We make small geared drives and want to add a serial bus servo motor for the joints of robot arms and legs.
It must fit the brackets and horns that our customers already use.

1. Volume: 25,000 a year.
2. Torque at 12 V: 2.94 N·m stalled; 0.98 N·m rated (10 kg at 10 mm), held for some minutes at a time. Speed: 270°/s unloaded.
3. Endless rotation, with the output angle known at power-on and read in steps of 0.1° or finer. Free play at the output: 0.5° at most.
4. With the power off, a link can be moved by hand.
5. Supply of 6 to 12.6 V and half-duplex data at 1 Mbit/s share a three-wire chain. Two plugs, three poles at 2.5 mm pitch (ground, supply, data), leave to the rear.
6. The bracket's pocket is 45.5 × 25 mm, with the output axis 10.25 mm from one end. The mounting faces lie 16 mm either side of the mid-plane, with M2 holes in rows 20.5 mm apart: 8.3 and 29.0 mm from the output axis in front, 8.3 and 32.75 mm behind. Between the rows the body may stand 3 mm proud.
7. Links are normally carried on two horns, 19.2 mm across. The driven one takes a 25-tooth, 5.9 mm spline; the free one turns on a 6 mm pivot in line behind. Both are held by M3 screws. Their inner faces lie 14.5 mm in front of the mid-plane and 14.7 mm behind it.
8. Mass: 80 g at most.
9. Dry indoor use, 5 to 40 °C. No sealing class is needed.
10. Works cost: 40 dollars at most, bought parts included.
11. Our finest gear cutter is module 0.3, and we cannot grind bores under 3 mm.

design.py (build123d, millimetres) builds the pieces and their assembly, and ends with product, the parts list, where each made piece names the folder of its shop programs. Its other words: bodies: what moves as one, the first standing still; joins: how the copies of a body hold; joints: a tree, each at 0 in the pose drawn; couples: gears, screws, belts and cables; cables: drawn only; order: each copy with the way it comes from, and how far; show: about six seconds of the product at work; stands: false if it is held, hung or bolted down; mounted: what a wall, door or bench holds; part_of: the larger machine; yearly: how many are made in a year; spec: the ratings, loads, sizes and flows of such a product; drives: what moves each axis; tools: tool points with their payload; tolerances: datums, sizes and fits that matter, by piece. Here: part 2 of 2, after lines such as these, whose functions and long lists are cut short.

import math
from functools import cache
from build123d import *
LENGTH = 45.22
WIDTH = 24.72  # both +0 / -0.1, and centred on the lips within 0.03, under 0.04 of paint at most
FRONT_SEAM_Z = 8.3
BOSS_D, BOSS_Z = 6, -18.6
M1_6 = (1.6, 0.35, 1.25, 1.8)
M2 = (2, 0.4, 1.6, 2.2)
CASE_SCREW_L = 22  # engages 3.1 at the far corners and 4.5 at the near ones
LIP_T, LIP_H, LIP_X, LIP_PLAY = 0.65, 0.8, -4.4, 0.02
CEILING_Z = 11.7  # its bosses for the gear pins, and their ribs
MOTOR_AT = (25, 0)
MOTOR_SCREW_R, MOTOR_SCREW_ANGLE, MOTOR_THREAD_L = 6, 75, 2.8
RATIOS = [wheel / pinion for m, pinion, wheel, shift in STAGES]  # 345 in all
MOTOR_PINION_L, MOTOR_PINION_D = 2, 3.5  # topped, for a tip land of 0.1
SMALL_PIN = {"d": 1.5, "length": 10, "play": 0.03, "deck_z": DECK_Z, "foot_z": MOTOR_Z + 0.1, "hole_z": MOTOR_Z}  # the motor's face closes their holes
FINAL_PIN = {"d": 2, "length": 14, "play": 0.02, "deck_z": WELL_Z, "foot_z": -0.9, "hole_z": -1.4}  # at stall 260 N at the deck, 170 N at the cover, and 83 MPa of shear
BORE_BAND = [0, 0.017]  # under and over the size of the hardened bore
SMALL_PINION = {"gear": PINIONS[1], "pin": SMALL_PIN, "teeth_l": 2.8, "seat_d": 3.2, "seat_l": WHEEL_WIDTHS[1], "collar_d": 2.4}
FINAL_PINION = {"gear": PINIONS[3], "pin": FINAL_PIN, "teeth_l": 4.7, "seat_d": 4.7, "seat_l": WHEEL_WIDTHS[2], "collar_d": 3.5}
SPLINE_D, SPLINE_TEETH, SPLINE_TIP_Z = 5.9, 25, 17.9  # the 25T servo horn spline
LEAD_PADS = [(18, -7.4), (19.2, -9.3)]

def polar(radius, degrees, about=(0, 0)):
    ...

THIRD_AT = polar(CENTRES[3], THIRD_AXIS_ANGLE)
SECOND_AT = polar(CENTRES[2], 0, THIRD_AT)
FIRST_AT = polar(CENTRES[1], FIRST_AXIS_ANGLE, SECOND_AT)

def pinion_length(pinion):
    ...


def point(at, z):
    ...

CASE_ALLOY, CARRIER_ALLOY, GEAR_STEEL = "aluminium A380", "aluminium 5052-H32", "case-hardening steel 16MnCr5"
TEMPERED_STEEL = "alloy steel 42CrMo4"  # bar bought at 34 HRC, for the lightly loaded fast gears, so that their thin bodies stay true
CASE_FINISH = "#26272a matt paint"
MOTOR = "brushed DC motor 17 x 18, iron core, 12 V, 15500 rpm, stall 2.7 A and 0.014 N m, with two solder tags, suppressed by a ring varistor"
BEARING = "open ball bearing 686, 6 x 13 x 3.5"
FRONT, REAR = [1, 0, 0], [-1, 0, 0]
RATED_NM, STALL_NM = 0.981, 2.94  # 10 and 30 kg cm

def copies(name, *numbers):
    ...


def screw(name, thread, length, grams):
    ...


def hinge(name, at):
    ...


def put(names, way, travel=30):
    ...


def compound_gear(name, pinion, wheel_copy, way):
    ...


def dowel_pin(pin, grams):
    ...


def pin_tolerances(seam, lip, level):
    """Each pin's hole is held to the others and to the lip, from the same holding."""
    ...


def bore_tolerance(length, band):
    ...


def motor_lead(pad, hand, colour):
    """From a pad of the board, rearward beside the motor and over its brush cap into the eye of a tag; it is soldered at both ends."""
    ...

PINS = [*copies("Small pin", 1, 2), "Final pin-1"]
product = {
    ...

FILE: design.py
    "pieces": {
        "Front cover": {"folder": "front_cover", "material": CASE_ALLOY, "finish": CASE_FINISH},
        "Middle frame": {"folder": "middle_frame", "material": CASE_ALLOY, "finish": CASE_FINISH},
        "Rear cover": {"folder": "rear_cover", "material": CASE_ALLOY, "finish": CASE_FINISH},
        "Output shaft": {"folder": "output_shaft", "material": GEAR_STEEL, "finish": "steel"},
        "Final pinion": {"folder": "final_pinion", "material": GEAR_STEEL, "finish": "steel"},
        "Small pinion": {"folder": "small_pinion", "material": GEAR_STEEL, "finish": "steel"},
        "Third wheel": {"folder": "third_wheel", "material": GEAR_STEEL, "finish": "steel"},
        "Second wheel": {"folder": "second_wheel", "material": TEMPERED_STEEL, "finish": "steel"},
        "First wheel": {"folder": "first_wheel", "material": TEMPERED_STEEL, "finish": "steel"},
        "Motor pinion": {"folder": "motor_pinion", "material": TEMPERED_STEEL, "finish": "steel"},
        "Magnet carrier": {"folder": "magnet_carrier", "material": CARRIER_ALLOY, "finish": "aluminium"},
        "Control board": {"folder": "control_board", "material": "FR4", "finish": "green plastic"},
        "Insulator": {"folder": "insulator", "material": "PET", "finish": "white plastic"},
        "Motor": {"bought": MOTOR, "material": "steel", "finish": "zinc steel", "grams": 10.5,
                  "threads": [{"male": False, "d": M1_6[0], "pitch": M1_6[1], "from": [*at, 0], "to": [*at, -MOTOR_THREAD_L]} for at in (polar(MOTOR_SCREW_R, MOTOR_SCREW_ANGLE + turn) for turn in (0, 180))]},
        "Motor rotor": {"bought": MOTOR, "material": "steel", "finish": "steel", "grams": 4.5},
        "Bearing inner ring": {"bought": BEARING, "material": "bearing steel", "finish": "steel", "grams": 0.55},
        "Bearing outer ring": {"bought": BEARING, "material": "bearing steel", "finish": "steel", "grams": 1.35},
        "Small pin": dowel_pin(SMALL_PIN, 0.14),
        "Final pin": dowel_pin(FINAL_PIN, 0.34),
        "Encoder magnet": {"bought": "neodymium magnet 6 x 2.5, N35SH, poled across its diameter", "material": "neodymium", "finish": "nickel", "grams": 0.53},
        "Angle sensor": {"bought": "AS5600 magnetic angle encoder chip, 12 bit, SOIC-8, 3.3 V", "material": "plastic", "finish": "black plastic", "grams": 0.08},
        "Bus socket": {"bought": "Molex 5267-03A socket, 3 pins at 2.5, 3 A", "material": "PA6", "finish": "#ece6d2 plastic", "grams": 0.3},
        "Label": {"bought": "self-adhesive polyester label 15 x 10", "material": "PET", "finish": "black plastic", "grams": 0.02},
        "Case screw": screw("pan head screw M2 x 22, cross recess, JIS B 1111", M2, CASE_SCREW_L, 0.5),
        "Motor screw": {"bought": "ISO7045 M1.6x3"},
        "Board screw": {"bought": "ISO7045 M1.6x4"},
    },
    "bodies": {
        "case": ["Middle frame-1", "Front cover-1", "Rear cover-1"],
        "output": ["Output shaft-1", "Magnet carrier-1", "Encoder magnet-1", *copies("Bearing inner ring", 1, 2)],
        "third gear": ["Final pinion-1", "Third wheel-1"],
        "second gear": ["Small pinion-2", "Second wheel-1"],
        "first gear": ["Small pinion-1", "First wheel-1"],
        "rotor": ["Motor rotor-1", "Motor pinion-1"],
    },
    # All eight screws are set with threadlocker, and the teeth, pins and thrust lands are greased; neither is drawn
    "joins": [
        *[[pin, "Middle frame-1", "press"] for pin in PINS],
        *[[ring, "Output shaft-1", "press"] for ring in copies("Bearing inner ring", 1, 2)],
        ["First wheel-1", "Small pinion-1", "press"],  # the wheels' toothed holes carry the torque
        ["Second wheel-1", "Small pinion-2", "press"],
        ["Third wheel-1", "Final pinion-1", "press"],
        ["Motor pinion-1", "Motor rotor-1", "press"],
        ["Magnet carrier-1", "Output shaft-1", "glue"],
        ["Encoder magnet-1", "Magnet carrier-1", "glue"],
        *[[part, "Control board-1", "solder"] for part in ("Angle sensor-1", *copies("Bus socket", 1, 2))],
        ["Insulator-1", "Rear cover-1", "glue"],  # self-adhesive, as is the label
        ["Label-1", "Front cover-1", "glue"],
    ],
    # The output has no stop: it is placed within 360 degrees or 7 turns each way, or runs endlessly.
    "joints": [hinge("output", (0, 0)), hinge("third gear", THIRD_AT), hinge("second gear", SECOND_AT), hinge("first gear", FIRST_AT), hinge("rotor", MOTOR_AT)],
    "couples": [
        {"follows": "third gear", "drive": "output", "ratio": -RATIOS[3], "between": ["Final pinion-1", "Output shaft-1"]},
        {"follows": "second gear", "drive": "third gear", "ratio": -RATIOS[2], "between": ["Small pinion-2", "Third wheel-1"]},
        {"follows": "first gear", "drive": "second gear", "ratio": -RATIOS[1], "between": ["Small pinion-1", "Second wheel-1"]},
        {"follows": "rotor", "drive": "first gear", "ratio": -RATIOS[0], "between": ["Motor pinion-1", "First wheel-1"]},
    ],
    "tolerances": {
        "Middle frame": pin_tolerances(FRONT_SEAM_Z, LIP_T, lambda pin: pin["deck_z"] - 1),
        "Front cover": pin_tolerances(FRONT_SEAM_Z, LIP_T + LIP_PLAY, lambda pin: CEILING_Z + 1),
        "Motor pinion": bore_tolerance(MOTOR_PINION_L, "H7"),
        "Small pinion": bore_tolerance(pinion_length(SMALL_PINION), BORE_BAND),
        "Final pinion": bore_tolerance(pinion_length(FINAL_PINION), BORE_BAND),
    },
    "drives": [{"joint": "output", "by": ["Motor-1", "Motor rotor-1"], "rated": RATED_NM, "peak": STALL_NM, "speed": 270, "brake": False}],
    "tools": [{"on": "Output shaft-1", "at": point((0, 10), SPLINE_TIP_Z), "payload_kg": 10}],
    # Supply: 6 to 12.6 V, 2.7 A stalled, from the host through either bus socket (ground, supply, data; 3 A a pin); the other feeds the next servo.
    # The servo's own rail lies behind a 3.5 A fuse, with a 13 V suppressor and 47 uF against hot plugging, a reversed supply and a back-driven motor.
    # 3.3 V, about 20 mA, from the regulator on the board, for the controller, bus buffer, angle sensor, current amplifier and thermistor.
    # Motor: interlocked MOSFET bridge (5 A; forward, reverse, short brake and coast), through the red and the black lead (28 AWG, 3 A), soldered to the board and to the motor's tags.
    # Angle sensor: soldered to the board, read over I2C. There is no holding brake, fan or stop input: the host's stop button cuts the bus supply.
    # The controller holds the motor current under 3 A and guards the winding by it: over 2 A for 1 s, or as much I2t, it warns the host, and after 2 s it brakes.
    # It warns the host at 60 C beside the motor's can, brakes at 70 C there or over 14 V, and coasts under 5 V.
    # Those limits and the position loop are firmware, which is loaded through the test pads and is not written here
    "cables": [motor_lead(LEAD_PADS[0], 1, "red plastic"), motor_lead(LEAD_PADS[1], -1, "black plastic")],
    "order": [
        {"put": ["Middle frame-1"]},
        put(PINS, FRONT),  # pressed to a stop, with the deck backed up from behind
        {"group": "motor", "steps": [{"put": ["Motor-1", "Motor rotor-1"]}, put(["Motor pinion-1"], FRONT, 8)]},  # the shaft is backed up at its tail
        put(["@motor"], REAR),
        put(copies("Motor screw", 1, 2), FRONT),
        {"group": "output", "steps": [{"put": ["Output shaft-1"]}, put(["Bearing inner ring-1", "Bearing outer ring-1"], REAR, 8), put(["Magnet carrier-1"], REAR, 8), put(["Encoder magnet-1"], REAR, 8)]},
        put(["@output"], FRONT),
        compound_gear("first gear", "Small pinion-1", "First wheel-1", REAR),
        put(["@first gear"], FRONT),
        compound_gear("third gear", "Final pinion-1", "Third wheel-1", FRONT),
        put(["@third gear"], FRONT),
        compound_gear("second gear", "Small pinion-2", "Second wheel-1", FRONT),
        put(["@second gear"], FRONT),
        put(["Bearing inner ring-2", "Bearing outer ring-2"], FRONT),  # it overhangs the third wheel; the shaft is backed up through the deck
        put(["Front cover-1"], FRONT),
        {"group": "board", "steps": [{"put": ["Control board-1"]}, put(["Angle sensor-1"], FRONT, 8), put(copies("Bus socket", 1, 2), REAR, 8)]},
        put(["@board"], REAR),
        put(copies("Board screw", 1, 2), REAR),  # then the board's two leads are soldered to the motor, the red one to its marked tag
        {"group": "rear", "steps": [{"put": ["Rear cover-1"]}, put(["Insulator-1"], FRONT)]},
        put(["@rear"], REAR),
        put(copies("Case screw", 1, 2, 3, 4), FRONT),
        put(["Label-1"], FRONT, 5),
    ],
    "show": [
        {"move": {"output": 90}, "seconds": 1},
        {"move": {"output": -90}, "seconds": 1.5},
        {"move": {"output": 0}, "seconds": 1},
        {"move": {"output": 720}, "seconds": 3, "steady": True},
    ],
    "spec": {
        "size": [SPLINE_TIP_Z - BOSS_Z, WIDTH, LENGTH],
        "grams": 72.2,
        "volts": 12,
        "watts": 10.8,  # at the rated torque, which it holds for some minutes at a time
        "loads": [{"joint": "output", "newton_metres": STALL_NM}],
    },
}
